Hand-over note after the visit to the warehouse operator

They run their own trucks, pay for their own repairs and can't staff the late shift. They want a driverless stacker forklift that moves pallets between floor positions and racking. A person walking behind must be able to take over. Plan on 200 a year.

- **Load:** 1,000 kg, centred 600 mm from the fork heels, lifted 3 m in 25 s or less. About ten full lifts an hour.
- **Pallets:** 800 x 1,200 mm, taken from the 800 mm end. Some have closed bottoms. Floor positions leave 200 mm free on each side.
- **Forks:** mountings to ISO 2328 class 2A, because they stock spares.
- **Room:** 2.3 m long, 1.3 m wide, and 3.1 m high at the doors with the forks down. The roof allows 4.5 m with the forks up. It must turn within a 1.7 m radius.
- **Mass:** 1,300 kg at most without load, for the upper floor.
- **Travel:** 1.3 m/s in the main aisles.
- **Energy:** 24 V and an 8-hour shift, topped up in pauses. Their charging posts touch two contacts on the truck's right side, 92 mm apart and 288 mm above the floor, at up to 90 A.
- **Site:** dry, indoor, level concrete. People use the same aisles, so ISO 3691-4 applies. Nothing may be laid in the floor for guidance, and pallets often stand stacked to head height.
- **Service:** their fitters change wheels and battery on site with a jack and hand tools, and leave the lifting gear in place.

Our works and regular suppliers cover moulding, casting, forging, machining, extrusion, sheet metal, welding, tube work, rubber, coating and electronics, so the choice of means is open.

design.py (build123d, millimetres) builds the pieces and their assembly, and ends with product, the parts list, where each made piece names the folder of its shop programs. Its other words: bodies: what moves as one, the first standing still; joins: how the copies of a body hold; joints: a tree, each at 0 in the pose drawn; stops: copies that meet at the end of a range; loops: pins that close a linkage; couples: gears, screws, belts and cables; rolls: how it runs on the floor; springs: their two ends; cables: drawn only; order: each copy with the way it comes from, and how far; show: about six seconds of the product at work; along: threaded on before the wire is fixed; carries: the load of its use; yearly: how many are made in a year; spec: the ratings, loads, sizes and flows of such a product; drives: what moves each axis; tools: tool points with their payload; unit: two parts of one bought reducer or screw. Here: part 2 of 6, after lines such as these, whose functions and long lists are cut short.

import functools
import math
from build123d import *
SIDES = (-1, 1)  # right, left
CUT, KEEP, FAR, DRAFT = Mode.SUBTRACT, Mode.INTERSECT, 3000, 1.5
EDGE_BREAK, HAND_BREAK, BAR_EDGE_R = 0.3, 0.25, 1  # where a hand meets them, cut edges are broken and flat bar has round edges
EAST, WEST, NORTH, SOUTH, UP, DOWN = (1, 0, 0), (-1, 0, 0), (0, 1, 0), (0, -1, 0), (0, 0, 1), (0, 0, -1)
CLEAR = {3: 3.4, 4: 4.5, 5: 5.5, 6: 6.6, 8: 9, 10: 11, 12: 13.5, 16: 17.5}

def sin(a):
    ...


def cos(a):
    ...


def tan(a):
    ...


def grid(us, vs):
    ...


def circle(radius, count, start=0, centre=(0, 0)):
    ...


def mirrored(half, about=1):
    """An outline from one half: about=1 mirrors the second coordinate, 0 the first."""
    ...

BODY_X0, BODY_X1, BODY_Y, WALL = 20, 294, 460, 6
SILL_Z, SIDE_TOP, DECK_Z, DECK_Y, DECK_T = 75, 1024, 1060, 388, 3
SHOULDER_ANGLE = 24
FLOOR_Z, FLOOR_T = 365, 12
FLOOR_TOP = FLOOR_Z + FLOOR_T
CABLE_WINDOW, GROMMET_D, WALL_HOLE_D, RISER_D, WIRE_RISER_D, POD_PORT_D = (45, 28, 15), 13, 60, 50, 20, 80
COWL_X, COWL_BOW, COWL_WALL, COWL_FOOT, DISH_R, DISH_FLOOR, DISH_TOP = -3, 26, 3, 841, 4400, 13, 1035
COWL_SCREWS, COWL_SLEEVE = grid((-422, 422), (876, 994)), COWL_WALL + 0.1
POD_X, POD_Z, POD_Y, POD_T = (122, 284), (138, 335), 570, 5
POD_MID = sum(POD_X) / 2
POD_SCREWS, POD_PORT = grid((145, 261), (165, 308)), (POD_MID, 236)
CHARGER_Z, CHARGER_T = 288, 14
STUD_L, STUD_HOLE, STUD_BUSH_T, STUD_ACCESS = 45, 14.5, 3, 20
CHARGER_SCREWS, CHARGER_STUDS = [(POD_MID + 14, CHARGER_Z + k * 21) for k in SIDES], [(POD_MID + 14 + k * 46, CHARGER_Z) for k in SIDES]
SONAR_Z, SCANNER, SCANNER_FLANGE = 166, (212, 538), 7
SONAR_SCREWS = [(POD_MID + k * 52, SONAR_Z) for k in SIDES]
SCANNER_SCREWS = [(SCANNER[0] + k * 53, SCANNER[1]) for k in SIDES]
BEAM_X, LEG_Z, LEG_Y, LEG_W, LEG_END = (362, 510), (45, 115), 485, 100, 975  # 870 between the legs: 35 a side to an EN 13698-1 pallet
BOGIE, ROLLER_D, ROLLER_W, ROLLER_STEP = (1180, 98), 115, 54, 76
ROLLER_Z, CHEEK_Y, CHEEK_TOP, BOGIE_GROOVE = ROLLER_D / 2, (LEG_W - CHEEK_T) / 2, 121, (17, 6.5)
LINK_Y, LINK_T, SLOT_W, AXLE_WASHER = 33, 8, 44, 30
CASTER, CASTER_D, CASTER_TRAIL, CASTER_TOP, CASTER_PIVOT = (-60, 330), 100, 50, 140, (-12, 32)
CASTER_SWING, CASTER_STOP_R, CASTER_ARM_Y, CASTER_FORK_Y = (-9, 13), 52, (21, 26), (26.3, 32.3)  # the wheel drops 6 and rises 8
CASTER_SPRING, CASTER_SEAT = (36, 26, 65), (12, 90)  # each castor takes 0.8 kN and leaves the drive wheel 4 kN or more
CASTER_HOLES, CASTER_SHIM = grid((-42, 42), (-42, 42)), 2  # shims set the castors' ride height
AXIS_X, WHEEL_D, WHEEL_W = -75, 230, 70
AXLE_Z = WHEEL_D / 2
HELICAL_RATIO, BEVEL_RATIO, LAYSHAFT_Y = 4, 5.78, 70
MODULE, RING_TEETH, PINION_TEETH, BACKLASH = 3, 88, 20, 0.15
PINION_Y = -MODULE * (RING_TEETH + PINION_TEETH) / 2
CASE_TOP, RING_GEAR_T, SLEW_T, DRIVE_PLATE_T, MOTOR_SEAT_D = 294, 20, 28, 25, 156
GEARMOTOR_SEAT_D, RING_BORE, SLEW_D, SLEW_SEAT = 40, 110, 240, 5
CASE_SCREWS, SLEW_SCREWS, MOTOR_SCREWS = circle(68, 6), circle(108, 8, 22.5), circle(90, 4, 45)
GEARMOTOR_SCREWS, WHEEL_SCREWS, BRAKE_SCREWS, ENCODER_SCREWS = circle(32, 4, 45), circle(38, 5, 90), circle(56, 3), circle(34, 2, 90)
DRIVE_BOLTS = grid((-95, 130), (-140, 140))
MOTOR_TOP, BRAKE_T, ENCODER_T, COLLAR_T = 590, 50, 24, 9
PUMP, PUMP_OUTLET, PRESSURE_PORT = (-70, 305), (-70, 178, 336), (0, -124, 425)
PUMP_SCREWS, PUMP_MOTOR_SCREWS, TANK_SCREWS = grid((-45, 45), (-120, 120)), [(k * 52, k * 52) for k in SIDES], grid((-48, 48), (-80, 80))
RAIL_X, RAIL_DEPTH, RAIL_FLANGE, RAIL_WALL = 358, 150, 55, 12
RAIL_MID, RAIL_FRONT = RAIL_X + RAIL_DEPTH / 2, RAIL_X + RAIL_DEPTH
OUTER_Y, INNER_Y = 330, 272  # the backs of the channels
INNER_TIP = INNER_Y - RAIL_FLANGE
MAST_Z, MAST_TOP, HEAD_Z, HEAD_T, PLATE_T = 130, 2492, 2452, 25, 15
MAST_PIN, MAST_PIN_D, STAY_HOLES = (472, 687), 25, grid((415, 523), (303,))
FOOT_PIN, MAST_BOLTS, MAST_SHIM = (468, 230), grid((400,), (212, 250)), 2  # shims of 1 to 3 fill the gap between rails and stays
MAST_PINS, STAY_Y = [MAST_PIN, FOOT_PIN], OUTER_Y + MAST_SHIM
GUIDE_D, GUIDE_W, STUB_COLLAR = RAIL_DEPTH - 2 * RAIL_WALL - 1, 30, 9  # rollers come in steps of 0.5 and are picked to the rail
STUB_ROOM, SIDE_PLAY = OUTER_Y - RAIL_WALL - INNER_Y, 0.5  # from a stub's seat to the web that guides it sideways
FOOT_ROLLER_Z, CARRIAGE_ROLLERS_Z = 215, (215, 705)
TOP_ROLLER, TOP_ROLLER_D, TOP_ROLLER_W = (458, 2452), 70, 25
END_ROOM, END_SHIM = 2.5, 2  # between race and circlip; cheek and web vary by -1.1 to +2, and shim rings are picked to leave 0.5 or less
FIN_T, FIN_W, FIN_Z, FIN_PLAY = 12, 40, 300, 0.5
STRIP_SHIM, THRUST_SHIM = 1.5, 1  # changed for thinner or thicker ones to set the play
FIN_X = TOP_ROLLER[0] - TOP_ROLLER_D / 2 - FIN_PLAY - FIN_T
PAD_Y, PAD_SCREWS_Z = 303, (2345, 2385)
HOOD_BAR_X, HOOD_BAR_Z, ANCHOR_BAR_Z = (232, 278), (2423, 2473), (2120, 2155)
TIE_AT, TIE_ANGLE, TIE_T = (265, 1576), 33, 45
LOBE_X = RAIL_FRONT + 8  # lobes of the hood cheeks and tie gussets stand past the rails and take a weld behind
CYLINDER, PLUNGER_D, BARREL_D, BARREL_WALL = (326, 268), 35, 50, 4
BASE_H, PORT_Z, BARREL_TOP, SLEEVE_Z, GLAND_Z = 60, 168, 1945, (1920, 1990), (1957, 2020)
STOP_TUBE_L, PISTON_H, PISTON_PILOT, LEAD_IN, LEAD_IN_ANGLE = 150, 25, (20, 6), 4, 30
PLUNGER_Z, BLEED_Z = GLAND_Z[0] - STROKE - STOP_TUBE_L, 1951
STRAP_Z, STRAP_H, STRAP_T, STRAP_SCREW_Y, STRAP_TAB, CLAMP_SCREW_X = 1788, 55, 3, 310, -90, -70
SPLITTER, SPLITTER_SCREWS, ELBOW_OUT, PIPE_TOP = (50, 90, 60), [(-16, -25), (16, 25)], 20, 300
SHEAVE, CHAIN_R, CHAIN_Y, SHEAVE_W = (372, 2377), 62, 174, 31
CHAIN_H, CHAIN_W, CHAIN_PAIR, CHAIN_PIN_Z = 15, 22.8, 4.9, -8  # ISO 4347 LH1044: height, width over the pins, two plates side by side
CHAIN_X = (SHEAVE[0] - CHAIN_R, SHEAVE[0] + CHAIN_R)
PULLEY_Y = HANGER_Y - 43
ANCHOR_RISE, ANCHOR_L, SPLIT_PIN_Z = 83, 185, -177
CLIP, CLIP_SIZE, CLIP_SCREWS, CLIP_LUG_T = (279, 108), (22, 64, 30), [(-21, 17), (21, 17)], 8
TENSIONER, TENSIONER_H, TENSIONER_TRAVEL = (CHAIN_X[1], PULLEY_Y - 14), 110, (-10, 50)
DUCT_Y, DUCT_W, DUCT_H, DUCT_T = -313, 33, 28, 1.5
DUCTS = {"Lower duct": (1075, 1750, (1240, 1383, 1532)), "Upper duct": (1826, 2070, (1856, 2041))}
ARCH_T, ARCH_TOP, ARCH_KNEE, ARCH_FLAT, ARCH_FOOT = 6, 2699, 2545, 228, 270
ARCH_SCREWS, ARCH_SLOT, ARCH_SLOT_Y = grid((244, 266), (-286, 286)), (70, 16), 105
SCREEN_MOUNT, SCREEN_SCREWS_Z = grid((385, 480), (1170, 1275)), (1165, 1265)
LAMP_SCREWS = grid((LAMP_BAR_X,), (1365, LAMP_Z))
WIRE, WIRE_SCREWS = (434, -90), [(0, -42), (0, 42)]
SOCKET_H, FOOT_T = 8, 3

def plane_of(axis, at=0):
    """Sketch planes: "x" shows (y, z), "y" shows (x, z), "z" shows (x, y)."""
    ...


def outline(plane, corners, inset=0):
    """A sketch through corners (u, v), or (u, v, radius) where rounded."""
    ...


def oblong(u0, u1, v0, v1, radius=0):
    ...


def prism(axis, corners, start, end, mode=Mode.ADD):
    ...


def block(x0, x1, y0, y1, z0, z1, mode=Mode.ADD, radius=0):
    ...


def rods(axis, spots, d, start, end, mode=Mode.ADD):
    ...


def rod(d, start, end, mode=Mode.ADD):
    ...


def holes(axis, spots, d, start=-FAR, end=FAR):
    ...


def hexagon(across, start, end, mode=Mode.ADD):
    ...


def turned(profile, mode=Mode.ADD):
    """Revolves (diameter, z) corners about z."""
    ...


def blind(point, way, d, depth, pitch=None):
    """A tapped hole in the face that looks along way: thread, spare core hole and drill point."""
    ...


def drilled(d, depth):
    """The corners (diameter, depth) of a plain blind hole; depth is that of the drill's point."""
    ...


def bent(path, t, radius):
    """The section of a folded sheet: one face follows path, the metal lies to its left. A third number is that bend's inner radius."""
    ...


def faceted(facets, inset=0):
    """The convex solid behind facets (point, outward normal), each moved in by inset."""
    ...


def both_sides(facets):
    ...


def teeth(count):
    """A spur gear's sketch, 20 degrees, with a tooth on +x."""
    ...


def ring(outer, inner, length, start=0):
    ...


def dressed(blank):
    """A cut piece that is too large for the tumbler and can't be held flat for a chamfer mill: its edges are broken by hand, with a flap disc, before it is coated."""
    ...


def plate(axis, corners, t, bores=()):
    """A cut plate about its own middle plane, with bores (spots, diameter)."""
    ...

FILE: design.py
@functools.cache
def cowl_body(wall):
    """The cowl's skin, or with a wall the room under it: bowed between flat ends, with a scoop for the turret."""
    edge, draft = 6, tan(4)
    drop = (BODY_Y - DECK_Y) * tan(SHOULDER_ANGLE)
    rim = [((0, DECK_Z + 2), (0, 1)), ((DECK_Y, DECK_Z + 2), (sin(SHOULDER_ANGLE), cos(SHOULDER_ANGLE))), ((BODY_Y, DECK_Z - drop), (1, 0))]
    walls = both_sides([((BODY_X0, *at), (-draft, *way)) for at, way in rim] + [((BODY_X0 + 30, 0, 0), EAST), ((0, 0, 740), DOWN)])
    centre_z = (DISH_TOP + COWL_FOOT) / 2 - DISH_R * (DISH_FLOOR - COWL_X + COWL_BOW) / (DISH_TOP - COWL_FOOT)
    centre = (DISH_FLOOR - math.sqrt(DISH_R ** 2 - (COWL_FOOT - centre_z) ** 2), 0, centre_z)
    with BuildPart() as p:
        with BuildSketch(Plane.XY.offset(700)):
            with BuildLine():
                bow = ThreePointArc((COWL_X + wall, -395), (COWL_X - COWL_BOW + wall, 0), (COWL_X + wall, 395))
                Polyline(bow @ 1, (COWL_X + wall, 500), (100, 500), (100, -500), (COWL_X + wall, -500), bow @ 0)
            make_face()
        extrude(amount=400)
        add(faceted(walls, wall), mode=KEEP)
        fillet([e for e in p.edges() if e.bounding_box().max.X < BODY_X0 and e.bounding_box().max.Z > 1000 and (e.bounding_box().size.Y > 1 or abs(e.center().Y) > 420) and e.bounding_box().size.X < COWL_BOW + 2], edge - wall)
        with Locations(centre):
            Sphere(DISH_R + wall, rotation=(0, 0, 180), mode=CUT)
    return p.part


COWL_HEM = mirrored([(BODY_Y + 16, 794), (428, COWL_FOOT, 10)], 0)


def make_cowl():
    with BuildPart() as p:
        add(cowl_body(0))
        add(cowl_body(COWL_WALL), mode=CUT)
        prism("x", [*COWL_HEM, (-BODY_Y - 16, 1100), (BODY_Y + 16, 1100)], -FAR, BODY_X0 - 0.5, KEEP)
        holes("x", COWL_SCREWS, 11.2)
    return p.part


# ================================================================ side pods, about their own middle, open toward -y
def pod_shell(charging):
    with BuildPart() as p:
        half, out = (POD_X[1] - POD_X[0]) / 2, POD_Y - BODY_Y
        prism("z", bent([(half, 0), (half, out), (-half, out), (-half, 0)], POD_T, POD_T), POD_Z[0] + POD_T, POD_Z[1] - POD_T)
        turn = lambda spots: [(POD_MID - x, z) for x, z in spots]
        holes("y", turn(SONAR_SCREWS), 4)
        holes("y", [(0, SONAR_Z)], 14.5)
        if charging:
            holes("y", turn(CHARGER_SCREWS), 5)
            holes("y", turn(CHARGER_STUDS), STUD_HOLE)
    return p.part


def make_right_pod():
    return pod_shell(True)


def make_left_pod():
    return pod_shell(False)


POD_PLAN = [(POD_X[0], BODY_Y), (POD_X[1], BODY_Y), (POD_X[1], POD_Y, 2 * POD_T), (POD_X[0], POD_Y, 2 * POD_T)]
EDGE_LEAD = (150, 482)


def make_pod_lid():
    return plate("z", POD_PLAN, POD_T)


def make_pod_floor():
    return plate("z", POD_PLAN, POD_T, [(SCANNER_SCREWS, 5), ([SCANNER], 20.5), ([EDGE_LEAD], GROMMET_D)])


def make_pod_back():
    return plate("y", oblong(POD_X[0] + POD_T, POD_X[1] - POD_T, POD_Z[0] + POD_T, POD_Z[1] - POD_T), 8, [(POD_SCREWS, 8), ([POD_PORT], POD_PORT_D + 10), (CHARGER_STUDS, STUD_ACCESS)])


CHARGER_PLAN, CHARGER_H, CHARGER_SINK = [(POD_X[0], 0), (POD_X[0], -5), (POD_X[0] + 26, -CHARGER_T), (POD_X[1], -CHARGER_T), (POD_X[1], 0)], 90, 4


def make_charging_plate():
    with BuildPart() as p:
        prism("z", CHARGER_PLAN, CHARGER_Z - CHARGER_H / 2, CHARGER_Z + CHARGER_H / 2)
        holes("y", CHARGER_SCREWS, CLEAR[5])
        holes("y", CHARGER_SCREWS, 11, -FAR, CHARGER_SINK - CHARGER_T)
        holes("y", CHARGER_STUDS, 8.2)
    return p.part


def make_charging_stud():
    with BuildPart() as p:
        turned([(0, 1.5), (13, 1.5), (14, 0), (8, 0), (8, -STUD_L), (0, -STUD_L)])
    return p.part


def make_charging_bush():
    """Keeps stud, nuts and lug off the pod's steel"""
    with BuildPart() as p:
        turned([(8.2, 0.2 - POD_T), (14, 0.2 - POD_T), (14, 0), (22, 0), (22, STUD_BUSH_T), (8.2, STUD_BUSH_T)])
    return p.part


LUG_W, LUG_T, LUG_TUBE, LUG_BARREL = 14, 2, 9, (14, 27)


def make_charging_lug():
    with BuildPart() as p:
        rod(LUG_W, 0, LUG_T)
        block(0, LUG_W / 2, -LUG_W / 2, LUG_W / 2, 0, LUG_T)
        rod(8.4, 0, LUG_T, CUT)
        loft([outline(plane_of("x", x), oblong(-w / 2, w / 2, 0, h, r)) for x, w, h, r in ((LUG_W / 2, LUG_W, LUG_T, 0.4), (LUG_BARREL[0], LUG_TUBE, LUG_TUBE, 4.4))])
        rods("x", [(0, LUG_TUBE / 2)], LUG_TUBE, *LUG_BARREL)
        holes("x", [(0, LUG_TUBE / 2)], LUG_TUBE - 2, *LUG_BARREL)
    return p.part


def make_sonar():
    with BuildPart() as p:
        block(-60, 60, -18, 18, 0, 3, radius=3)
        for k in SIDES:
            block(k * 2, k * 45, -18, 18, 3, 14, radius=3)
        holes("z", [(x - POD_MID, 0) for x, _ in SONAR_SCREWS], CLEAR[4])
    return p.part


def make_scanner():
    with BuildPart() as p:
        block(-61, 61, -30, 30, -SCANNER_FLANGE, 0, radius=6)
        turned([(0, -SCANNER_FLANGE), (56, -SCANNER_FLANGE), (56, -14), (34, -16), (44, -32), (0, -32)])
        block(-43, 43, -38, 38, -60, -32, radius=4)
        holes("z", [(x - SCANNER[0], 0) for x, _ in SCANNER_SCREWS], CLEAR[5])
    return p.part


# ================================================================ free wheels
def make_load_roller():
    with BuildPart() as p:
        w, seat = ROLLER_W / 2, 46.99  # K7 for a 6204
        turned([(seat, -w), (ROLLER_D, -w, 4), (ROLLER_D, w, 4), (seat, w), (seat, w - 14), (41, w - 14), (41, 14 - w), (seat, 14 - w)])
    return p.part


AXLE_END = LINK_Y + LINK_T / 2 - 0.2
AXLE_PROFILE = [(0, -AXLE_END), (19, -AXLE_END), (20, 0.5 - AXLE_END), (20, 14 - ROLLER_W / 2), (25, 14 - ROLLER_W / 2)]


def make_roller_axle():
    with BuildPart() as p:
        turned(mirrored(AXLE_PROFILE))
        for k in SIDES:
            blind((0, 0, k * AXLE_END), (0, 0, k), 10, 20)
    return p.part


def make_roller_spacer():
    return ring(26, 20.2, LINK_Y - LINK_T / 2 - ROLLER_W / 2)


def make_bogie_link():
    drop = ROLLER_Z - BOGIE[1]
    corners = mirrored([(ROLLER_STEP + 23, drop - 21, 18), (ROLLER_STEP + 23, drop + 17, 14), (20, 19, 20)], 0)
    return plate("y", corners, LINK_T, [([(0, 0)], 23), (grid((-ROLLER_STEP, ROLLER_STEP), (drop,)), 20)])


def clipped_pin(d, grip, groove, width, land=2.5):
    """A pin about its own middle, with a DIN 471 groove beyond each end of its grip."""
    with BuildPart() as p:
        a, end = grip / 2, grip / 2 + width + land
        turned(mirrored([(0, -end), (d - 1, -end), (d, 0.5 - end), (d, -a - width), (groove, -a - width), (groove, -a), (d, -a)]))
    return p.part


def make_bogie_pin():
    """Ends just inside the cheeks, where a pallet can't catch it; a set screw stands in each groove."""
    with BuildPart() as p:
        d, end, (floor, width) = 19.96, LEG_W / 2 - 0.5, BOGIE_GROOVE
        turned(mirrored([(0, -end), (d - 2, -end), (d, 1 - end), (d, -CHEEK_Y - width / 2), (floor, -CHEEK_Y - width / 2), (floor, width / 2 - CHEEK_Y), (d, width / 2 - CHEEK_Y)]))
    return p.part


def make_caster_plate():
    with BuildPart() as p:
        block(-54, 54, -54, 54, CASTER_TOP - 6, CASTER_TOP, radius=10)
        rod(76, CASTER_TOP - 14, CASTER_TOP - 6)
        rod(30, CASTER_TOP - 26, CASTER_TOP - 14)
        holes("z", CASTER_HOLES, CLEAR[10])
    return p.part


def make_caster_fork():
    """The arm's pins run in its slots; the spring bears on its front wall."""
    with BuildPart() as p:
        top, roof, wall = CASTER_TOP - 14.1, CASTER_TOP - 26, CASTER_SEAT[0] + CASTER_SPRING[2]
        prism("y", [(-32, roof + 8), (wall + 6, roof + 8, 6), (wall + 6, 68, 4), (44, 68), (-6, 18, 10), (-26, 18, 12)], -CASTER_FORK_Y[1], CASTER_FORK_Y[1])
        block(-FAR, wall, -CASTER_FORK_Y[0], CASTER_FORK_Y[0], 0, roof, CUT)
        rod(80, roof, top)
        rod(30.1, roof, top, CUT)
        rods("x", [(0, CASTER_SEAT[1])], CASTER_SPRING[1] - 2, wall - 4, wall)
        holes("y", [CASTER_PIVOT], 14.1)
        with BuildSketch(Plane.XZ) as slot:
            SlotArc(Edge.make_circle(CASTER_STOP_R, Plane(CASTER_PIVOT), 90 - CASTER_SWING[1], 90 - CASTER_SWING[0]), 10.1)
        extrude(slot.sketch, CASTER_FORK_Y[1], both=True, mode=CUT)
    return p.part


def make_caster_arm():
    """A bell crank: the wheel at its rear end, the spring against its top."""
    with BuildPart() as p:
        seat, z = CASTER_SEAT
        for s in SIDES:
            inner, outer, proud = (s * y for y in (*CASTER_ARM_Y, CASTER_FORK_Y[1] + 0.2))
            prism("y", [(-68, 68, 14), (-64, 26, 14), (2, 18, 12), (seat, z - 18), (seat, z + 18), (-24, z + 18, 10)], *sorted((inner, outer)))
            rods("y", [CASTER_PIVOT], 14, *sorted((outer, proud)))
            rods("y", [(CASTER_PIVOT[0], CASTER_PIVOT[1] + CASTER_STOP_R)], 10, *sorted((outer, proud)))
        block(seat - 6, seat, -CASTER_ARM_Y[0], CASTER_ARM_Y[0], z - 18, z + 18)
        rods("x", [(0, z)], CASTER_SPRING[1] - 2, seat, seat + 4)
        rods("y", [(-CASTER_TRAIL, CASTER_D / 2)], 15, -31, 31)
    return p.part


def make_caster_wheel():
    with BuildPart() as p:
        turned(mirrored([(15.1, -20.8), (30, -20.8), (30, -20), (CASTER_D, -20, 5)]))
    return p.part


# ================================================================ drive and steering, about the steering axis
def make_drive_plate():
    with BuildPart() as p:
        prism("z", [(-126, -165, 10), (-50, -218, 10), (50, -218, 10), (153, -165, 10), (153, 162, 10), (-126, 162, 10)], 0, DRIVE_PLATE_T)
        rod(SLEW_D, 0, SLEW_SEAT, CUT)  # centres the slewing ring under the motor
        holes("z", [(0, 0)], MOTOR_SEAT_D)
        holes("z", [(0, PINION_Y)], GEARMOTOR_SEAT_D)
        holes("z", SLEW_SCREWS + MOTOR_SCREWS, 8)
        holes("z", DRIVE_BOLTS, 12)
        holes("z", [(x, PINION_Y + y) for x, y in GEARMOTOR_SCREWS], CLEAR[6])
    return p.part


def make_slew_outer():
    with BuildPart() as p:
        d = SLEW_D - 0.05
        turned([(172, 3), (d, 3), (d, SLEW_T + 2), (d - 2, SLEW_T + 3), (172, SLEW_T + 3), (172, 21), (178, 16), (172, 11)])
        holes("z", SLEW_SCREWS, CLEAR[8])
        holes("z", SLEW_SCREWS, 14, 0, 12)
    return p.part


def make_slew_inner():
    with BuildPart() as p:
        turned([(RING_BORE, 0), (171.9, 0), (171.9, 11), (177.9, 16), (171.9, 21), (171.9, SLEW_T), (RING_BORE, SLEW_T)])
        holes("z", CASE_SCREWS, CLEAR[8])
    return p.part


def make_ring_gear():
    with BuildPart() as p:
        extrude(teeth(RING_TEETH), RING_GEAR_T, dir=UP)
        rod(RING_BORE, 0, RING_GEAR_T, CUT)
        holes("z", CASE_SCREWS, CLEAR[8])
    return p.part


PINION_T, SHAFT_D, KEY_W, KEY_TOP = 24, 19, 6, 12.3  # DIN 6885, 6 x 6


def make_pinion():
    with BuildPart() as p:
        extrude(teeth(PINION_TEETH), PINION_T, dir=UP)
        rod(SHAFT_D, 0, PINION_T, CUT)
        block(0, KEY_TOP, -KEY_W / 2, KEY_W / 2, 0, PINION_T, CUT)
    return p.part


PINION_Z, GEARMOTOR_TOP, GEARMOTOR_PLUGS = CASE_TOP - 2, 620, {"motor": 535, "encoder": 562, "safety": 605}


def make_steering_gearmotor():
    with BuildPart() as p:
        turned([(25.1, FLOOR_Z - 5), (GEARMOTOR_SEAT_D - 0.1, FLOOR_Z - 5), (GEARMOTOR_SEAT_D - 0.1, FLOOR_Z), (80, FLOOR_Z), (80, 470), (0, 470), (0, 400), (25.1, 400)])
        block(-40, 40, -40, 40, 470, 590, radius=30)
        rod(60, 590, GEARMOTOR_TOP)
        rods("y", [(0, z) for z in GEARMOTOR_PLUGS.values()], 14, -45, -25)
        for x, y in GEARMOTOR_SCREWS:
            blind((x, y, FLOOR_Z), DOWN, 6, 12)
    return p.part


def make_steering_shaft():
    with BuildPart() as p:
        turned([(0, PINION_Z + 0.5), (SHAFT_D - 0.02, PINION_Z + 0.5), (SHAFT_D - 0.02, PINION_Z + PINION_T), (25, PINION_Z + PINION_T), (25, 399.9), (0, 399.9)])
        block(7, KEY_TOP - 0.3, 0.01 - KEY_W / 2, KEY_W / 2 - 0.01, PINION_Z + 2, PINION_Z + PINION_T - 2)
        blind((0, 0, PINION_Z + 0.5), DOWN, 6, 16)
    return p.part


HELICAL_Z, CROWN_Y, CROWN_D, INPUT_TOP = (248, 268), (46, 58.5), 127, 340
INPUT_D = 2 * LAYSHAFT_Y / (1 + HELICAL_RATIO)


def make_gear_case():
    with BuildPart() as p:
        rod(164, 238, CASE_TOP)
        rods("z", [(0, LAYSHAFT_Y)], 126, 238, CASE_TOP - 14)
        pilot = RING_BORE - 0.05  # centres ring gear and slewing ring
        turned([(0, CASE_TOP), (pilot, CASE_TOP), (pilot, INPUT_TOP - 1), (pilot - 2, INPUT_TOP), (0, INPUT_TOP)])
        prism("y", [(-50, 240), (-78, AXLE_Z), (78, AXLE_Z), (50, 240)], 40, 106)
        rods("y", [(0, AXLE_Z)], 156, 40, 106)
        rods("y", [(0, AXLE_Z)], 64, 20.2, 40)
        rod(INPUT_D + 4, HELICAL_Z[0] - 0.2, HELICAL_Z[1] + 0.2, CUT)
        rod(25.1, 242, INPUT_TOP, CUT)
        holes("z", [(0, LAYSHAFT_Y)], HELICAL_RATIO * INPUT_D + 3, HELICAL_Z[0] - 0.2, HELICAL_Z[1] + 0.2)
        holes("z", [(0, LAYSHAFT_Y)], 22.1, 164, 277)
        holes("y", [(0, AXLE_Z)], CROWN_D + 5, CROWN_Y[0] - 0.2, CROWN_Y[1] + 6)
        holes("y", [(0, AXLE_Z)], 40.1, 0, 98)
        for x, y in CASE_SCREWS:
            blind((x, y, CASE_TOP), UP, 8, 16)
    return p.part


def make_input_pinion():
    with BuildPart() as p:
        rod(25, 243, INPUT_TOP)
        rod(INPUT_D - 0.5, *HELICAL_Z)
        rod(SHAFT_D, INPUT_TOP - 32, INPUT_TOP, CUT)
        block(0, 10.8, -2.5, 2.5, INPUT_TOP - 32, INPUT_TOP, CUT)
    return p.part


def make_layshaft():
    with BuildPart() as p:
        rod(22, 165, 276)
        rod(HELICAL_RATIO * INPUT_D - 0.5, *HELICAL_Z)
    return p.part


def make_output_shaft():
    with BuildPart() as p:
        turned([(0, -7), (40, -7), (40, 5), (100, 5), (100, 20), (40, 20), (40, CROWN_Y[0]), (CROWN_D, CROWN_Y[0]), (CROWN_D, CROWN_Y[1]), (40, CROWN_Y[1]), (40, 97), (0, 97)])
        holes("z", WHEEL_SCREWS, 10, 5, 20)
    return p.part


def make_drive_wheel():
    with BuildPart() as p:
        w = WHEEL_W / 2
        turned([(40.1, -7), (170, -7, 6), (176, -w), (WHEEL_D, -w, 5), (WHEEL_D, w, 5), (176, w), (170, 5, 6), (40.1, 5)])
        holes("z", WHEEL_SCREWS, CLEAR[10])
    return p.part


BRAKE_TOP = MOTOR_TOP + BRAKE_T
ENCODER_TOP = BRAKE_TOP + ENCODER_T + COLLAR_T
BRAKE_HUB, BRAKE_BORE = (1, 22), 20  # the hub slides over its key onto the shaft's shoulder, and a circlip keeps it with 0.3 of end room
BRAKE_CLIP_Z = MOTOR_TOP + BRAKE_HUB[1] + 0.3


def make_traction_stator():
    with BuildPart() as p:
        turned([(25.1, FLOOR_Z - 4), (MOTOR_SEAT_D - 0.05, FLOOR_Z - 4), (MOTOR_SEAT_D - 0.05, FLOOR_Z), (204, FLOOR_Z), (204, FLOOR_TOP), (150, FLOOR_TOP), (150, MOTOR_TOP, 4),
                (25.1, MOTOR_TOP), (25.1, 555.2), (82, 555.2), (82, 399.8), (25.1, 399.8)])
        block(-96, -70, -30, 30, 522, 588, radius=4)
        holes("z", MOTOR_SCREWS, CLEAR[8])
        for x, y in BRAKE_SCREWS:
            blind((x, y, MOTOR_TOP), UP, 6, 12)
    return p.part


def make_traction_rotor():
    with BuildPart() as p:
        seat, shoulder, end = BRAKE_BORE - 0.03, MOTOR_TOP + BRAKE_HUB[0], BRAKE_TOP - 10
        groove = [(seat, BRAKE_CLIP_Z - 0.1), (19, BRAKE_CLIP_Z - 0.1), (19, BRAKE_CLIP_Z + 1.2), (seat, BRAKE_CLIP_Z + 1.2)]  # DIN 471, 20 x 1.2
        turned([(0, INPUT_TOP - 30), (SHAFT_D - 2, INPUT_TOP - 30), (SHAFT_D, INPUT_TOP - 29), (SHAFT_D, INPUT_TOP + 1), (25, INPUT_TOP + 1), (25, 400), (81, 400), (81, 555), (25, 555), (25, shoulder),
                (seat, shoulder), *groove, (seat, end - 1), (seat - 2, end), (12, end), (12, ENCODER_TOP), (0, ENCODER_TOP)])
        block(7, 12.4, 0.01 - KEY_W / 2, KEY_W / 2 - 0.01, MOTOR_TOP + 2, MOTOR_TOP + 21)  # DIN 6885, 6 x 6
        block(7, 10.6, -2.5, 2.5, INPUT_TOP - 28, INPUT_TOP - 2)
    return p.part


def make_brake_body():
    with BuildPart() as p:
        turned([(36, 0), (130, 0), (130, BRAKE_T, 3), (36, BRAKE_T), (36, 16.2), (98, 16.2), (98, 5.8), (36, 5.8)])
        holes("z", BRAKE_SCREWS, CLEAR[6])
        for x, y in ENCODER_SCREWS:
            blind((x, y, BRAKE_T), UP, 4, 8)
    return p.part


def make_brake_disc():
    with BuildPart() as p:
        low, high = BRAKE_HUB
        turned([(BRAKE_BORE, low), (34, low), (34, 6), (96, 6), (96, 16), (34, 16), (34, high), (BRAKE_BORE, high)])
        block(0, 12.8, -KEY_W / 2, KEY_W / 2, 0, FAR, CUT)
    return p.part


def make_encoder_case():
    with BuildPart() as p:
        rod(58, 0, ENCODER_T)
        block(-8, 8, -41, 41, 0, 2, radius=3)
        rod(20.1, 0, ENCODER_T, CUT)
        holes("z", ENCODER_SCREWS, CLEAR[4])
    return p.part


def collared_hub(shaft, hub, collar, length):
    """A hollow shaft that slides on; a set screw in its collar locks it."""
    with BuildPart() as p:
        turned([(shaft + 0.02, 0), (hub, 0), (hub, length + 0.5), (collar, length + 0.5), (collar, length + COLLAR_T), (shaft + 0.02, length + COLLAR_T)])
        holes("x", [(0, length + COLLAR_T / 2)], 4, -FAR, 0)
    return p.part


def make_encoder_hub():
    return collared_hub(12, 20, 24, ENCODER_T)


# ================================================================ hydraulics
PUMP_MOTOR_Z, OUTLET_PORT = (450, 690), tuple(Vector(PUMP_OUTLET) - Vector(PUMP))


def make_pump_block():
    with BuildPart() as p:
        block(-75, 75, -142, 133, FLOOR_TOP, FLOOR_TOP + 8, radius=12)
        block(-62, 62, -62, 62, FLOOR_TOP + 8, PUMP_MOTOR_Z[0], radius=4)
        block(-18, 18, -135, -62, FLOOR_TOP + 8, PRESSURE_PORT[2])
        rods("z", [(0, -92)], 36, PRESSURE_PORT[2], 490)  # lowering valve
        rods("x", [(-25, 418), (25, 418)], 22, -84, -62)  # relief and check valves
        rods("z", [OUTLET_PORT[:2]], PORT_SPOT, OUTLET_PORT[2], FLOOR_TOP)
        blind(OUTLET_PORT, DOWN, PORT_D, PORT_DEPTH + 2, PORT_PITCH)
        rods("z", [(0, 88)], 34, FLOOR_TOP + 8, 415)  # filler
        holes("z", PUMP_SCREWS, CLEAR[8])
        holes("z", TANK_SCREWS, CLEAR[5])
        for x, y in PUMP_MOTOR_SCREWS:
            blind((x, y, PUMP_MOTOR_Z[0]), UP, 6, 15)
        blind(PRESSURE_PORT, UP, 10, 12, 1)
    return p.part


PRESSURE_SENSOR_H = 56


def make_pressure_sensor():
    with BuildPart() as p:
        rod(10, -9, 0)
        hexagon(19, 0, 8)
        rod(18, 8, PRESSURE_SENSOR_H - SOCKET_H)
        rod(12, PRESSURE_SENSOR_H - SOCKET_H, PRESSURE_SENSOR_H)
    return p.part


def make_oil_tank():
    with BuildPart() as p:
        block(-68, 68, -100, 100, 175, FLOOR_TOP, radius=20)
        block(-65, 65, -97, 97, 178, FLOOR_TOP - 18, CUT, 17)
        rod(100, FLOOR_TOP - 18, FLOOR_TOP, CUT)
        for x, y in TANK_SCREWS:
            blind((x, y, FLOOR_TOP), UP, 5, 10)
    return p.part


def make_pump_motor():
    with BuildPart() as p:
        turned([(0, PUMP_MOTOR_Z[0]), (122, PUMP_MOTOR_Z[0]), (122, PUMP_MOTOR_Z[1], 10), (0, PUMP_MOTOR_Z[1])])
        block(-62, 62, -62, 62, PUMP_MOTOR_Z[0], PUMP_MOTOR_Z[0] + 8, radius=4)
        rods("z", [(-25, 0), (25, 0)], 12, PUMP_MOTOR_Z[1], PUMP_MOTOR_Z[1] + SOCKET_H)
        holes("z", PUMP_MOTOR_SCREWS, CLEAR[6])
    return p.part


PORT_D, PORT_PITCH, PORT_DEPTH, PORT_SPOT, PORT_FLAT = 16, 1.5, 13, 26, 25.5  # ISO 9974, M16 x 1.5; the fitting seals on a flat of 26
HEAD_D, GLAND_THREAD, GLAND_PITCH, SLEEVE_LAP = 58, 48, 1.5, BARREL_TOP - SLEEVE_Z[0]


def make_cylinder_base():
    with BuildPart() as p:
        spigot = BARREL_D - 2 * BARREL_WALL - 0.2
        turned([(0, 0), (HEAD_D - 2, 0), (HEAD_D, 1), (HEAD_D, BASE_H - 1), (HEAD_D - 2, BASE_H), (spigot, BASE_H), (spigot, BASE_H + 7), (spigot - 2, BASE_H + 8), (0, BASE_H + 8)])
        blind((0, 0, 0), DOWN, 12, 19)
        block(-FAR, FAR, -FAR, -PORT_FLAT, PORT_Z - MAST_Z - PORT_SPOT / 2, PORT_Z - MAST_Z + PORT_SPOT / 2, CUT)
        blind((0, -PORT_FLAT, PORT_Z - MAST_Z), SOUTH, PORT_D, PORT_DEPTH + 3, PORT_PITCH)
        holes("z", [(0, -4)], 8.5, PORT_Z - MAST_Z, FAR)
    return p.part


def make_barrel():
    """Cylinder tube, sold honed to H8."""
    return ring(BARREL_D, BARREL_D - 2 * BARREL_WALL, BARREL_TOP - MAST_Z - BASE_H)


def make_gland_sleeve():
    with BuildPart() as p:
        h, lap = SLEEVE_Z[1] - SLEEVE_Z[0], SLEEVE_LAP
        turned([(BARREL_D + 0.2, 0), (HEAD_D - 2, 0), (HEAD_D, 1), (HEAD_D, h), (50, h), (49, h - 0.5), (49, h - 4), (GLAND_THREAD, h - 4), (GLAND_THREAD, lap), (BARREL_D + 0.2, lap)])
        holes("x", [(0, BLEED_Z - SLEEVE_Z[0])], 5, -FAR, 0)
    return p.part


GLAND_H, GLAND_SEAT, BUSH_L, SEAL_Z, SEAL_T, WIPER_T = GLAND_Z[1] - GLAND_Z[0], SLEEVE_Z[1] - GLAND_Z[0], 20, 42, 8, 6
SPANNER_Z, SPANNER_HOLE = GLAND_SEAT + 5, (5, 6)  # for a pin spanner

def make_gland():
    with BuildPart() as p:
        bore = PLUNGER_D + 0.3
        turned([(39, 0), (GLAND_THREAD - 2, 0), (GLAND_THREAD, 1), (GLAND_THREAD, GLAND_SEAT - 4), (45, GLAND_SEAT - 4), (45, GLAND_SEAT), (HEAD_D, GLAND_SEAT), (HEAD_D, GLAND_H - 1), (HEAD_D - 2, GLAND_H),
                (43, GLAND_H), (43, GLAND_H - WIPER_T), (bore, GLAND_H - WIPER_T), (bore, SEAL_Z + SEAL_T), (45, SEAL_Z + SEAL_T), (45, SEAL_Z), (bore, SEAL_Z), (bore, BUSH_L), (39, BUSH_L)])
        hole = [(HEAD_D / 2 - depth, SPANNER_Z + d / 2) for d, depth in [(0, -1), (SPANNER_HOLE[0], -1), *drilled(*SPANNER_HOLE)]]
        for s in SIDES:
            revolve(outline(Plane.YZ, [(s * y, z) for y, z in hole]), Axis((0, 0, SPANNER_Z), NORTH), mode=CUT)
    return p.part


def make_gland_bush():
    return ring(39, PLUNGER_D + 0.06, BUSH_L)


def make_rod_seal():
    """A U-cup, open toward +z; its lips stand 0.35 into the rod and the gland."""
    with BuildPart() as p:
        turned([(40, 3.9), (38, 7), (35.8, 7), (34.3, 5.7), (35.5, 2.8), (35.2, 0.4), (35.7, 0), (44.3, 0), (44.8, 0.4), (44.5, 2.8), (45.7, 5.7), (44.2, 7), (42, 7)])
    return p.part


def make_wiper():
    with BuildPart() as p:
        turned([(PLUNGER_D + 2, 0), (43, 0), (43, WIPER_T), (PLUNGER_D + 2, WIPER_T + 3), (PLUNGER_D, WIPER_T + 3), (PLUNGER_D, WIPER_T)])
    return p.part


def make_gland_ring():
    with BuildPart() as p:
        Torus(45 / 2 + 1.25, 1.25)
    return p.part


PLUNGER_L, PLUNGER_THREAD = HEAD_Z - PLUNGER_Z, 34


def make_plunger():
    """The cone at its top eases the rod seal on; the bore in its foot centres the piston."""
    with BuildPart() as p:
        (pilot, length), tip = PISTON_PILOT, PLUNGER_D - 2 * LEAD_IN * tan(LEAD_IN_ANGLE)
        turned([(0, 0), (PLUNGER_D, 0), (PLUNGER_D, PLUNGER_L - LEAD_IN), (tip, PLUNGER_L), (0, PLUNGER_L)])
        turned([(0, 0), (pilot, 0), (pilot, length + 1), (0, length + 1 + pilot / 2 / tan(59))], CUT)
        blind((0, 0, 0), DOWN, 12, PLUNGER_THREAD)
        blind((0, 0, PLUNGER_L), UP, 12, 24)
    return p.part


STOP_TUBE_D = (41, 36)


def make_stop_tube():
    """Keeps the piston away from the gland at full lift, so that the plunger stays guided."""
    return ring(*STOP_TUBE_D, STOP_TUBE_L)


PISTON_D, PISTON_FLATS = BARREL_D - 2 * BARREL_WALL - 0.2, 37


def make_piston():
    """Guides the plunger, in whose foot its pilot sits; oil passes its flats."""
    with BuildPart() as p:
        pilot, top = PISTON_PILOT[0] - 0.04, PISTON_H + PISTON_PILOT[1]
        turned([(CLEAR[12], 0), (PISTON_D - 2, 0), (PISTON_D, 1), (PISTON_D, PISTON_H), (pilot, PISTON_H), (pilot, top - 0.5), (pilot - 1, top), (CLEAR[12], top)])
        block(-FAR, FAR, -PISTON_FLATS / 2, PISTON_FLATS / 2, 0, top, KEEP)
    return p.part


def make_bleeder():
    with BuildPart() as p:
        with BuildLine(Plane.XZ) as path:
            FilletPolyline((-6, 0), (-26, 0), (-26, -48), radius=8)
        sweep(Plane.YZ.offset(-6) * Face(Wire.make_circle(3)), path.line)
        rods("x", [(0, 0)], 11, -8, 0)
        rods("x", [(0, 0)], 5, 0, 5)
    return p.part


STRAP_R, STRAP_SEAT, STRAP_END, CLAMP_ANGLE = BARREL_D / 2 + 0.3, RAIL_X - STRAP_T - CYLINDER[0], OUTER_Y - CYLINDER[1] - 1, 7


def strap_half(path):
    """About the cylinder's axis. The two halves close round the barrel: a screw joins their tabs, and their feet share two on the rail."""
    with BuildPart() as p:
        prism("z", bent(path, STRAP_T, 3), -STRAP_H / 2, STRAP_H / 2)
        holes("x", grid((STRAP_SCREW_Y - CYLINDER[1],), (-14, 14)), CLEAR[6])
        holes("y", [(CLAMP_SCREW_X, 0)], CLEAR[6])
    return p.part


def make_cylinder_strap():
    r = STRAP_R
    return strap_half([(STRAP_TAB, -r), (-r, -r), (-r, r, r), (STRAP_SEAT, r), (STRAP_SEAT, STRAP_END)])


def make_cylinder_clamp():
    r, corner = STRAP_R, STRAP_R * tan(45 - CLAMP_ANGLE / 2)
    return strap_half([(STRAP_SEAT, STRAP_END), (STRAP_SEAT, (STRAP_SEAT - corner) / tan(CLAMP_ANGLE) - r), (corner, -r, r), (STRAP_TAB, -r)])


def make_splitter():
    with BuildPart() as p:
        a, b, h = SPLITTER
        block(-a / 2, a / 2, -b / 2, b / 2, 0, h)
        holes("y", [(0, PORT_Z - MAST_Z)], PORT_D - PORT_PITCH)
        for s in SIDES:
            holes("y", [(0, PORT_Z - MAST_Z)], PORT_D, *sorted((s * b / 2, s * (b / 2 - PORT_DEPTH - 2))))
        rod(PORT_D - PORT_PITCH, PORT_Z - MAST_Z + 1, h, CUT)
        rod(PORT_D, h - PORT_DEPTH, h, CUT)
        holes("z", SPLITTER_SCREWS, CLEAR[6])
    return p.part


PIPE_D, PIPE_WALL, PIPE_R, PIPE_Z = 12, 1.5, 36, PORT_Z + 20
ELBOWS_Y = (SPLITTER[1] / 2 + ELBOW_OUT, CYLINDER[1] - PORT_FLAT - ELBOW_OUT)


def make_elbow():
    """The stud points to +y from the origin, the pipe's socket upward."""
    with BuildPart() as p:
        rods("y", [(0, 0)], PORT_D, 0, 12)
        rods("y", [(0, 0)], 22, -10, 0)
        block(-10, 10, -ELBOW_OUT - 10, -10, -10, 14, radius=3)
        prism("z", circle(12.5, 6, 0, (0, -ELBOW_OUT)), 14, 34)
        holes("z", [(0, -ELBOW_OUT)], PIPE_D, PIPE_Z - PORT_Z, FAR)
        holes("z", [(0, -ELBOW_OUT)], 9, -5, FAR)
        holes("y", [(0, 0)], 8, -ELBOW_OUT, FAR)
    return p.part


UNION_H, UNION_NOSE, UNION_TURN, SWIVEL_THREAD = 30, 23, 25, 9  # ISO 8434-1, 10L; the splitter's union is turned toward the pump
HOSE_D, HOSE_R, HOSE_END_L = 15, 130, 55  # EN 853 2SN, DN8, which bends to R115 at the least


def make_hose_union():
    """An elbow: its stud points down from the origin, its nose to +x."""
    with BuildPart() as p:
        rod(PORT_D, -12, UNION_H)
        hexagon(22, 0, 8)
        block(-9.5, 9.5, -9.5, 9.5, UNION_H - 10, UNION_H + 10, radius=1)
        rods("x", [(0, UNION_H)], PORT_D, 9, UNION_NOSE)
        rod(9, -12, UNION_H + 5, CUT)
        holes("x", [(0, UNION_H)], 8, 0, FAR)
    return p.part


def make_hose_end():
    with BuildPart() as p:
        hexagon(19, 0, 18)
        turned([(0, 18), (16, 18), (16, 23), (18, 23), (20, 24), (20, HOSE_END_L - 1), (18, HOSE_END_L), (0, HOSE_END_L)])
        rod(PORT_D, 0, SWIVEL_THREAD, CUT)
        rod(8, 0, HOSE_END_L, CUT)
    return p.part


def make_oil_pipe():
    with BuildPart() as p:
        half, rise = (ELBOWS_Y[1] - ELBOWS_Y[0]) / 2, PIPE_TOP - PIPE_Z
        with BuildLine(Plane.YZ) as path:
            FilletPolyline((-half, 0), (-half, rise), (half, rise), (half, 0), radius=PIPE_R)
        with BuildSketch() as section:
            with Locations((0, -half)):
                Circle(PIPE_D / 2)
                Circle(PIPE_D / 2 - PIPE_WALL, mode=CUT)
        sweep(section.sketch, path.line)
    return p.part


# ================================================================ mast
def channel(top):
    """A rail with its back on y = 0, open toward -y."""
    block(RAIL_X, RAIL_FRONT, -RAIL_FLANGE, 0, MAST_Z, top)
    block(RAIL_X + RAIL_WALL, RAIL_FRONT - RAIL_WALL, -RAIL_FLANGE, -RAIL_WALL, MAST_Z, top, CUT)


def outer_rail(side):
    with BuildPart() as p:
        channel(MAST_TOP)
        chamfer(p.faces().sort_by(Axis.Z)[-1].edges(), HAND_BREAK)  # the sawn end that no weld covers is filed
        holes("y", MAST_BOLTS, 12)
        holes("y", MAST_PINS, MAST_PIN_D)
        holes("y", [TOP_ROLLER], 25)
        holes("y", LAMP_SCREWS, 5)
        holes("x", grid((STRAP_SCREW_Y - OUTER_Y,), (STRAP_Z - 14, STRAP_Z + 14)), 6, 0, RAIL_MID)
        holes("x", grid((PAD_Y - OUTER_Y,), PAD_SCREWS_Z), CLEAR[6], 0, RAIL_MID)
        if side < 0:
            holes("y", SCREEN_MOUNT, 6)
            holes("x", [(-DUCT_Y - OUTER_Y, z) for *_, zs in DUCTS.values() for z in zs], 5, 0, RAIL_MID)
            mirror(about=Plane.XZ, mode=Mode.REPLACE)
    return p.part


def make_right_outer_rail():
    return outer_rail(-1)


def make_left_outer_rail():
    return outer_rail(1)


def make_inner_rail():
    with BuildPart() as p:
        channel(HEAD_Z)
        holes("y", [(RAIL_MID, FOOT_ROLLER_Z)], 24.2)
    return p.part


def make_mast_foot():
    with BuildPart() as p:
        prism("z", mirrored([(RAIL_FRONT, -OUTER_Y), (BODY_X1 + 2, -OUTER_Y)]), 0, MAST_Z - LEG_Z[1])
        holes("z", [(CYLINDER[0], s * CYLINDER[1]) for s in SIDES], CLEAR[12])
        holes("z", [(CYLINDER[0] + x, y) for x, y in SPLITTER_SCREWS], 6)
        holes("z", [(WIRE[0] + x, WIRE[1] + y) for x, y in WIRE_SCREWS], 5)
    return p.part


def hood_cheek_as_cut():
    with BuildPart() as p:
        lobes = [(RAIL_FRONT, 2420), (LOBE_X, 2405, 15), (LOBE_X, 2325, 15), (RAIL_FRONT, 2310), (RAIL_FRONT, 2147), (LOBE_X, 2132, 15), (LOBE_X, 2057, 20)]
        add(plate("y", [(220, MAST_TOP, 18), (RAIL_FRONT, MAST_TOP), *lobes, (272, 2086, 24), (222, 2400)], PLATE_T, [([TOP_ROLLER], 25)]))
        prism("y", oblong(446, 482, 2296, 2308, 4), -FAR, FAR, CUT)  # for a slot weld to the rail
    return p.part


def make_hood_cheek():
    return dressed(hood_cheek_as_cut())


def make_hood_bar():
    with BuildPart() as p:
        prism("z", [*mirrored([(HOOD_BAR_X[1], -OUTER_Y), (HOOD_BAR_X[0], -OUTER_Y), (HOOD_BAR_X[0], -117, 20), (170, -14, 10)])], 0, HOOD_BAR_Z[1] - HOOD_BAR_Z[0])
        holes("z", ARCH_SCREWS, CLEAR[6])
    return p.part


def make_anchor_bar():
    with BuildPart() as p:
        lug, outer, inner = CHAIN_X[0] + 22, -CHAIN_Y - 34, 18 - CHAIN_Y
        prism("z", mirrored([(255, -OUTER_Y), (293, -OUTER_Y), (293, outer, 6), (lug, outer, 12), (lug, inner, 12), (298, inner, 4)]), 0, ANCHOR_BAR_Z[1] - ANCHOR_BAR_Z[0])
        holes("z", [(CHAIN_X[0], s * CHAIN_Y) for s in SIDES], CLEAR[16])
    return p.part


def make_tie_gusset():
    return plate("y", [(303, 1546, 12), (365, 1528, 10), (365, 1655, 12), (LOBE_X, 1655, 10), (LOBE_X, 1775, 15), (RAIL_FRONT - 20, 1802, 10), (450, 1802, 10), (303, 1704, 10)], 10, [([(329, 1550)], CLEAR[6])])


def middle_tie_as_cut():
    """Lies in the plane of its slope, with x rising toward the rails."""
    return plate("z", mirrored([(38, -340, 6), (262, -340), (262, -353), (52, -368), (22, -368), (0, -345)]), TIE_T)


def make_middle_tie():
    return dressed(middle_tie_as_cut())


def make_top_roller_pin():
    with BuildPart() as p:
        seat = PLATE_T + RAIL_WALL
        grip = seat + 6 + TOP_ROLLER_W + END_ROOM
        turned([(0, 6), (44, 6), (46, 5), (46, 0), (25.06, 0), (25.06, -seat), (25, -seat - 0.5), (25, -grip), (23.9, -grip), (23.9, -grip - 1.3), (25, -grip - 1.3), (25, -grip - 3.5), (24, -grip - 4), (0, -grip - 4)])
        blind((0, 0, 6), UP, 10, 14)  # for a puller
    return p.part


def make_top_roller_shim():
    return ring(34, 25.2, 6)


def race(bore, track, width):
    with BuildPart() as p:
        turned([(bore, 0), (track, 0), (track, width / 2 - 4), (track + 6, width / 2), (track, width / 2 + 4), (track, width), (bore, width)])
    return p.part


def tyre_ring(track, outer, width, edge):
    with BuildPart() as p:
        t = track + 0.1
        turned([(t, 0), (outer, 0, edge), (outer, width, edge), (t, width), (t, width / 2 + 4), (t + 6, width / 2), (t, width / 2 - 4)])
    return p.part


def make_top_roller_race():
    return race(25, 38, TOP_ROLLER_W)


def make_top_roller():
    return tyre_ring(38, TOP_ROLLER_D, TOP_ROLLER_W, 2)


def make_guide_race():
    return race(40, 62, GUIDE_W)


def make_guide_roller():
    return tyre_ring(62, GUIDE_D, GUIDE_W, 4)


STUB_L, STUB_POCKET, STUB_PILOT = STUB_COLLAR + GUIDE_W + 5, (30, 5), (14, 11)


def make_roller_stub():
    with BuildPart() as p:
        seat, d = STUB_COLLAR + GUIDE_W, 40.02  # k6
        pocket = [(STUB_POCKET[0], 0), STUB_POCKET, (STUB_PILOT[0], STUB_POCKET[1]), *drilled(*STUB_PILOT)]
        turned([(0, -10), (23, -10), (24, -9.5), (24, 0), (52, 0), (52, STUB_COLLAR), (d, STUB_COLLAR), (d, seat), (37.5, seat), (37.5, seat + 1.85), (d, seat + 1.85), (d, STUB_L - 0.5), (39, STUB_L),
                *[(bore, STUB_L - depth) for bore, depth in pocket]])
    return p.part


def make_thrust_button():
    """Lies on a shim in a stub's end and slides on the rail's web."""
    with BuildPart() as p:
        d, h = STUB_POCKET[0] - 0.2, STUB_ROOM - SIDE_PLAY - STUB_L + STUB_POCKET[1] - THRUST_SHIM
        turned([(0, 0), (d, 0), (d, h - 1), (d - 2, h), (0, h)])
    return p.part


STRIP_DEPTH, STRIP_LIP_Y = FIN_X - FIN_PLAY - RAIL_X - RAIL_WALL - STRIP_SHIM, INNER_Y + FIN_W + SIDE_PLAY - PAD_Y


def make_bearing_strip():
    """Backs the roller track; its lip guides the track's edge."""
    with BuildPart() as p:
        block(0, 50, -15, 15, -35, 35)
        block(STRIP_DEPTH, FAR, -FAR, STRIP_LIP_Y, -FAR, FAR, CUT)
        for z in PAD_SCREWS_Z:
            blind((0, 0, z - sum(PAD_SCREWS_Z) / 2), WEST, 6, 20)
    return p.part


def make_strip_shim():
    return plate("x", oblong(-15, 15, -35, 35), STRIP_SHIM, [([(0, z - sum(PAD_SCREWS_Z) / 2) for z in PAD_SCREWS_Z], CLEAR[6])])


def make_roller_track():
    with BuildPart() as p:
        block(0, FIN_T, -FIN_W / 2, FIN_W / 2, 0, HEAD_Z + HEAD_T - FIN_Z)
    return p.part


def make_inner_tie():
    return plate("x", oblong(-INNER_TIP, INNER_TIP, -24, 24), RAIL_WALL)


def make_mast_head():
    with BuildPart() as p:
        prism("z", mirrored([(430, -150, 20), (RAIL_FRONT, -205), (RAIL_FRONT, -INNER_Y), (355, -INNER_Y), (355, -296, 8), (298, -296, 12), (298, -170, 20), (345, -120, 20)]), 0, HEAD_T)
        holes("z", [(CYLINDER[0], s * CYLINDER[1]) for s in SIDES], CLEAR[12])
    return p.part


def make_sheave_hanger():
    return plate("y", [(-42, HEAD_Z - SHEAVE[1]), (-34, -34, 20), (34, -34, 20), (50, HEAD_Z - SHEAVE[1])], PLATE_T, [([(0, 0)], 24.2)])


SHEAVE_BEARING = (25, 52, 20.6)  # 3205


def make_sheave_stub():
    with BuildPart() as p:
        end = 6 + SHEAVE_BEARING[2] - 0.2
        turned([(0, -13), (23, -13), (24, -12.5), (24, 0), (33, 0), (33, 6), (25, 6), (25, end - 0.5), (24, end), (0, end)])
        blind((0, 0, end), UP, 10, 20)
    return p.part


def make_sheave():
    with BuildPart() as p:
        tread, seat, d = 2 * CHAIN_R - CHAIN_H, 3 + SHEAVE_BEARING[2], 51.98  # N7
        turned([(44, 0), (130, 0), (130, 3), (tread, 3), (tread, SHEAVE_W - 3), (130, SHEAVE_W - 3), (130, SHEAVE_W), (53, SHEAVE_W), (d, SHEAVE_W - 0.5),
                (d, seat + 2.15), (55, seat + 2.15), (55, seat), (d, seat), (d, 3), (44, 3)])
    return p.part


def make_sheave_race():
    return race(SHEAVE_BEARING[0], 33.6, SHEAVE_BEARING[2])


def make_sheave_bearing():
    return tyre_ring(33.6, *SHEAVE_BEARING[1:], 0.6)


PULLEY_W, PULLEY_SLEEVE = 24, (18, 10.5, 25)


def make_cable_pulley():
    """Its flanges run so close under the mast head that a slack cable can't leave."""
    with BuildPart() as p:
        tread, rim, bore = 2 * CHAIN_R - 8, 140, PULLEY_SLEEVE[0] + 0.2
        turned([(bore, 0), (30, 0), (30, 5), (rim, 5), (rim, 8), (tread, 9), (tread, 18), (rim, 19), (rim, PULLEY_W - 2), (40, PULLEY_W - 2), (40, PULLEY_W), (bore, PULLEY_W)])
    return p.part


ANCHOR_HEAD, ANCHOR_D, ANCHOR_SLOT, ANCHOR_DEPTH = 44, 24, CHAIN_PAIR + 0.3, 17


def make_chain_anchor():
    """Its top is at z = 0; the two pairs of plates of the chain's inner link are pinned in its slots."""
    with BuildPart() as p:
        turned([(0, 0), (ANCHOR_D - 2, 0), (ANCHOR_D, -1), (ANCHOR_D, 6 - ANCHOR_HEAD), (16, -ANCHOR_HEAD), (16, 1 - ANCHOR_L), (14, -ANCHOR_L), (0, -ANCHOR_L)])
        for s in SIDES:
            block(-FAR, FAR, s * CHAIN_PAIR - ANCHOR_SLOT / 2, s * CHAIN_PAIR + ANCHOR_SLOT / 2, -ANCHOR_DEPTH, 0, CUT)
        holes("y", [(0, CHAIN_PIN_Z)], 6)
        holes("y", [(0, SPLIT_PIN_Z)], 4)
    return p.part


def make_chain_end():
    with BuildPart() as p:
        half = CHAIN_H / 2
        for s in SIDES:
            prism("y", oblong(-half, half, CHAIN_PIN_Z - half, 8, 6), (s - 0.5) * CHAIN_PAIR, (s + 0.5) * CHAIN_PAIR)
        prism("y", oblong(-half, half, 0.4, 60, 6), -CHAIN_W / 2, CHAIN_W / 2)
        holes("y", [(0, CHAIN_PIN_Z)], 6.05)
    return p.part


def make_chain_pin():
    return clipped_pin(5.97, ANCHOR_D, 5.7, 0.8, 1.2)


CABLE_WAY, CLIP_MOUTH = 8.2, -14  # the groove lies open to the anchor bar up to where its floor is 2 thick
CLIP_OUTLINE = mirrored([(CLIP_SIZE[1] / 2, 0), (CLIP_SIZE[1] / 2, CLIP_SIZE[2], 6)], 0)


def make_cable_clip():
    """Against its lug, at x = 0, it grips the carriage's cable in a bend."""
    with BuildPart() as p:
        t, w, h = CLIP_SIZE
        prism("x", CLIP_OUTLINE, -t, 0)
        prism("x", bent([(-w, 0), (CABLE_WAY / 2, 0), (CABLE_WAY / 2, 2 * h)], CABLE_WAY, 21.5), -CABLE_WAY, 0, CUT)
        block(-CABLE_WAY, 0, -w, CLIP_MOUTH, 0, CABLE_WAY / 2, CUT)
        holes("x", CLIP_SCREWS, CLEAR[5])
    return p.part


def make_clip_lug():
    return plate("x", CLIP_OUTLINE, CLIP_LUG_T, [(CLIP_SCREWS, 5)])


def make_tensioner_tube():
    with BuildPart() as p:
        rod(8, -12, 0)
        hexagon(14, 0, 8)
        rod(16, 8, TENSIONER_H)
        rod(12.1, 20 + TENSIONER_TRAVEL[0], 28 + TENSIONER_TRAVEL[1], CUT)
        rod(6.1, 20, TENSIONER_H, CUT)
    return p.part


TENSIONER_CLAMP = (TENSIONER_H + 12, TENSIONER_H + 42)


def make_tensioner_rod():
    """Its clamp takes the cable's pull off the plug, and follows the chains as they wear."""
    with BuildPart() as p:
        cable_y = PULLEY_Y - TENSIONER[1]
        rod(12, 20, 28)
        rod(6, 28, TENSIONER_CLAMP[0])
        block(-8, 8, -8, cable_y + 8, *TENSIONER_CLAMP, radius=3)
        holes("z", [(0, cable_y)], 8)
    return p.part


def duct(name):
    with BuildPart() as p:
        start, end, screws = DUCTS[name]
        prism("z", bent([(0, DUCT_W / 2), (-DUCT_H, DUCT_W / 2), (-DUCT_H, -DUCT_W / 2), (0, -DUCT_W / 2)], DUCT_T, DUCT_T), start, end)
        holes("x", grid((0,), screws), CLEAR[5])
    return p.part


def make_lower_duct():
    return duct("Lower duct")


def make_upper_duct():
    return duct("Upper duct")


ARCH_PATH, ARCH_BEND_R = mirrored([(ARCH_FOOT, HOOD_BAR_Z[1]), (OUTER_Y - 0.5, HOOD_BAR_Z[1]), (OUTER_Y - 0.5, ARCH_KNEE), (ARCH_FLAT, ARCH_TOP)], 0), 8
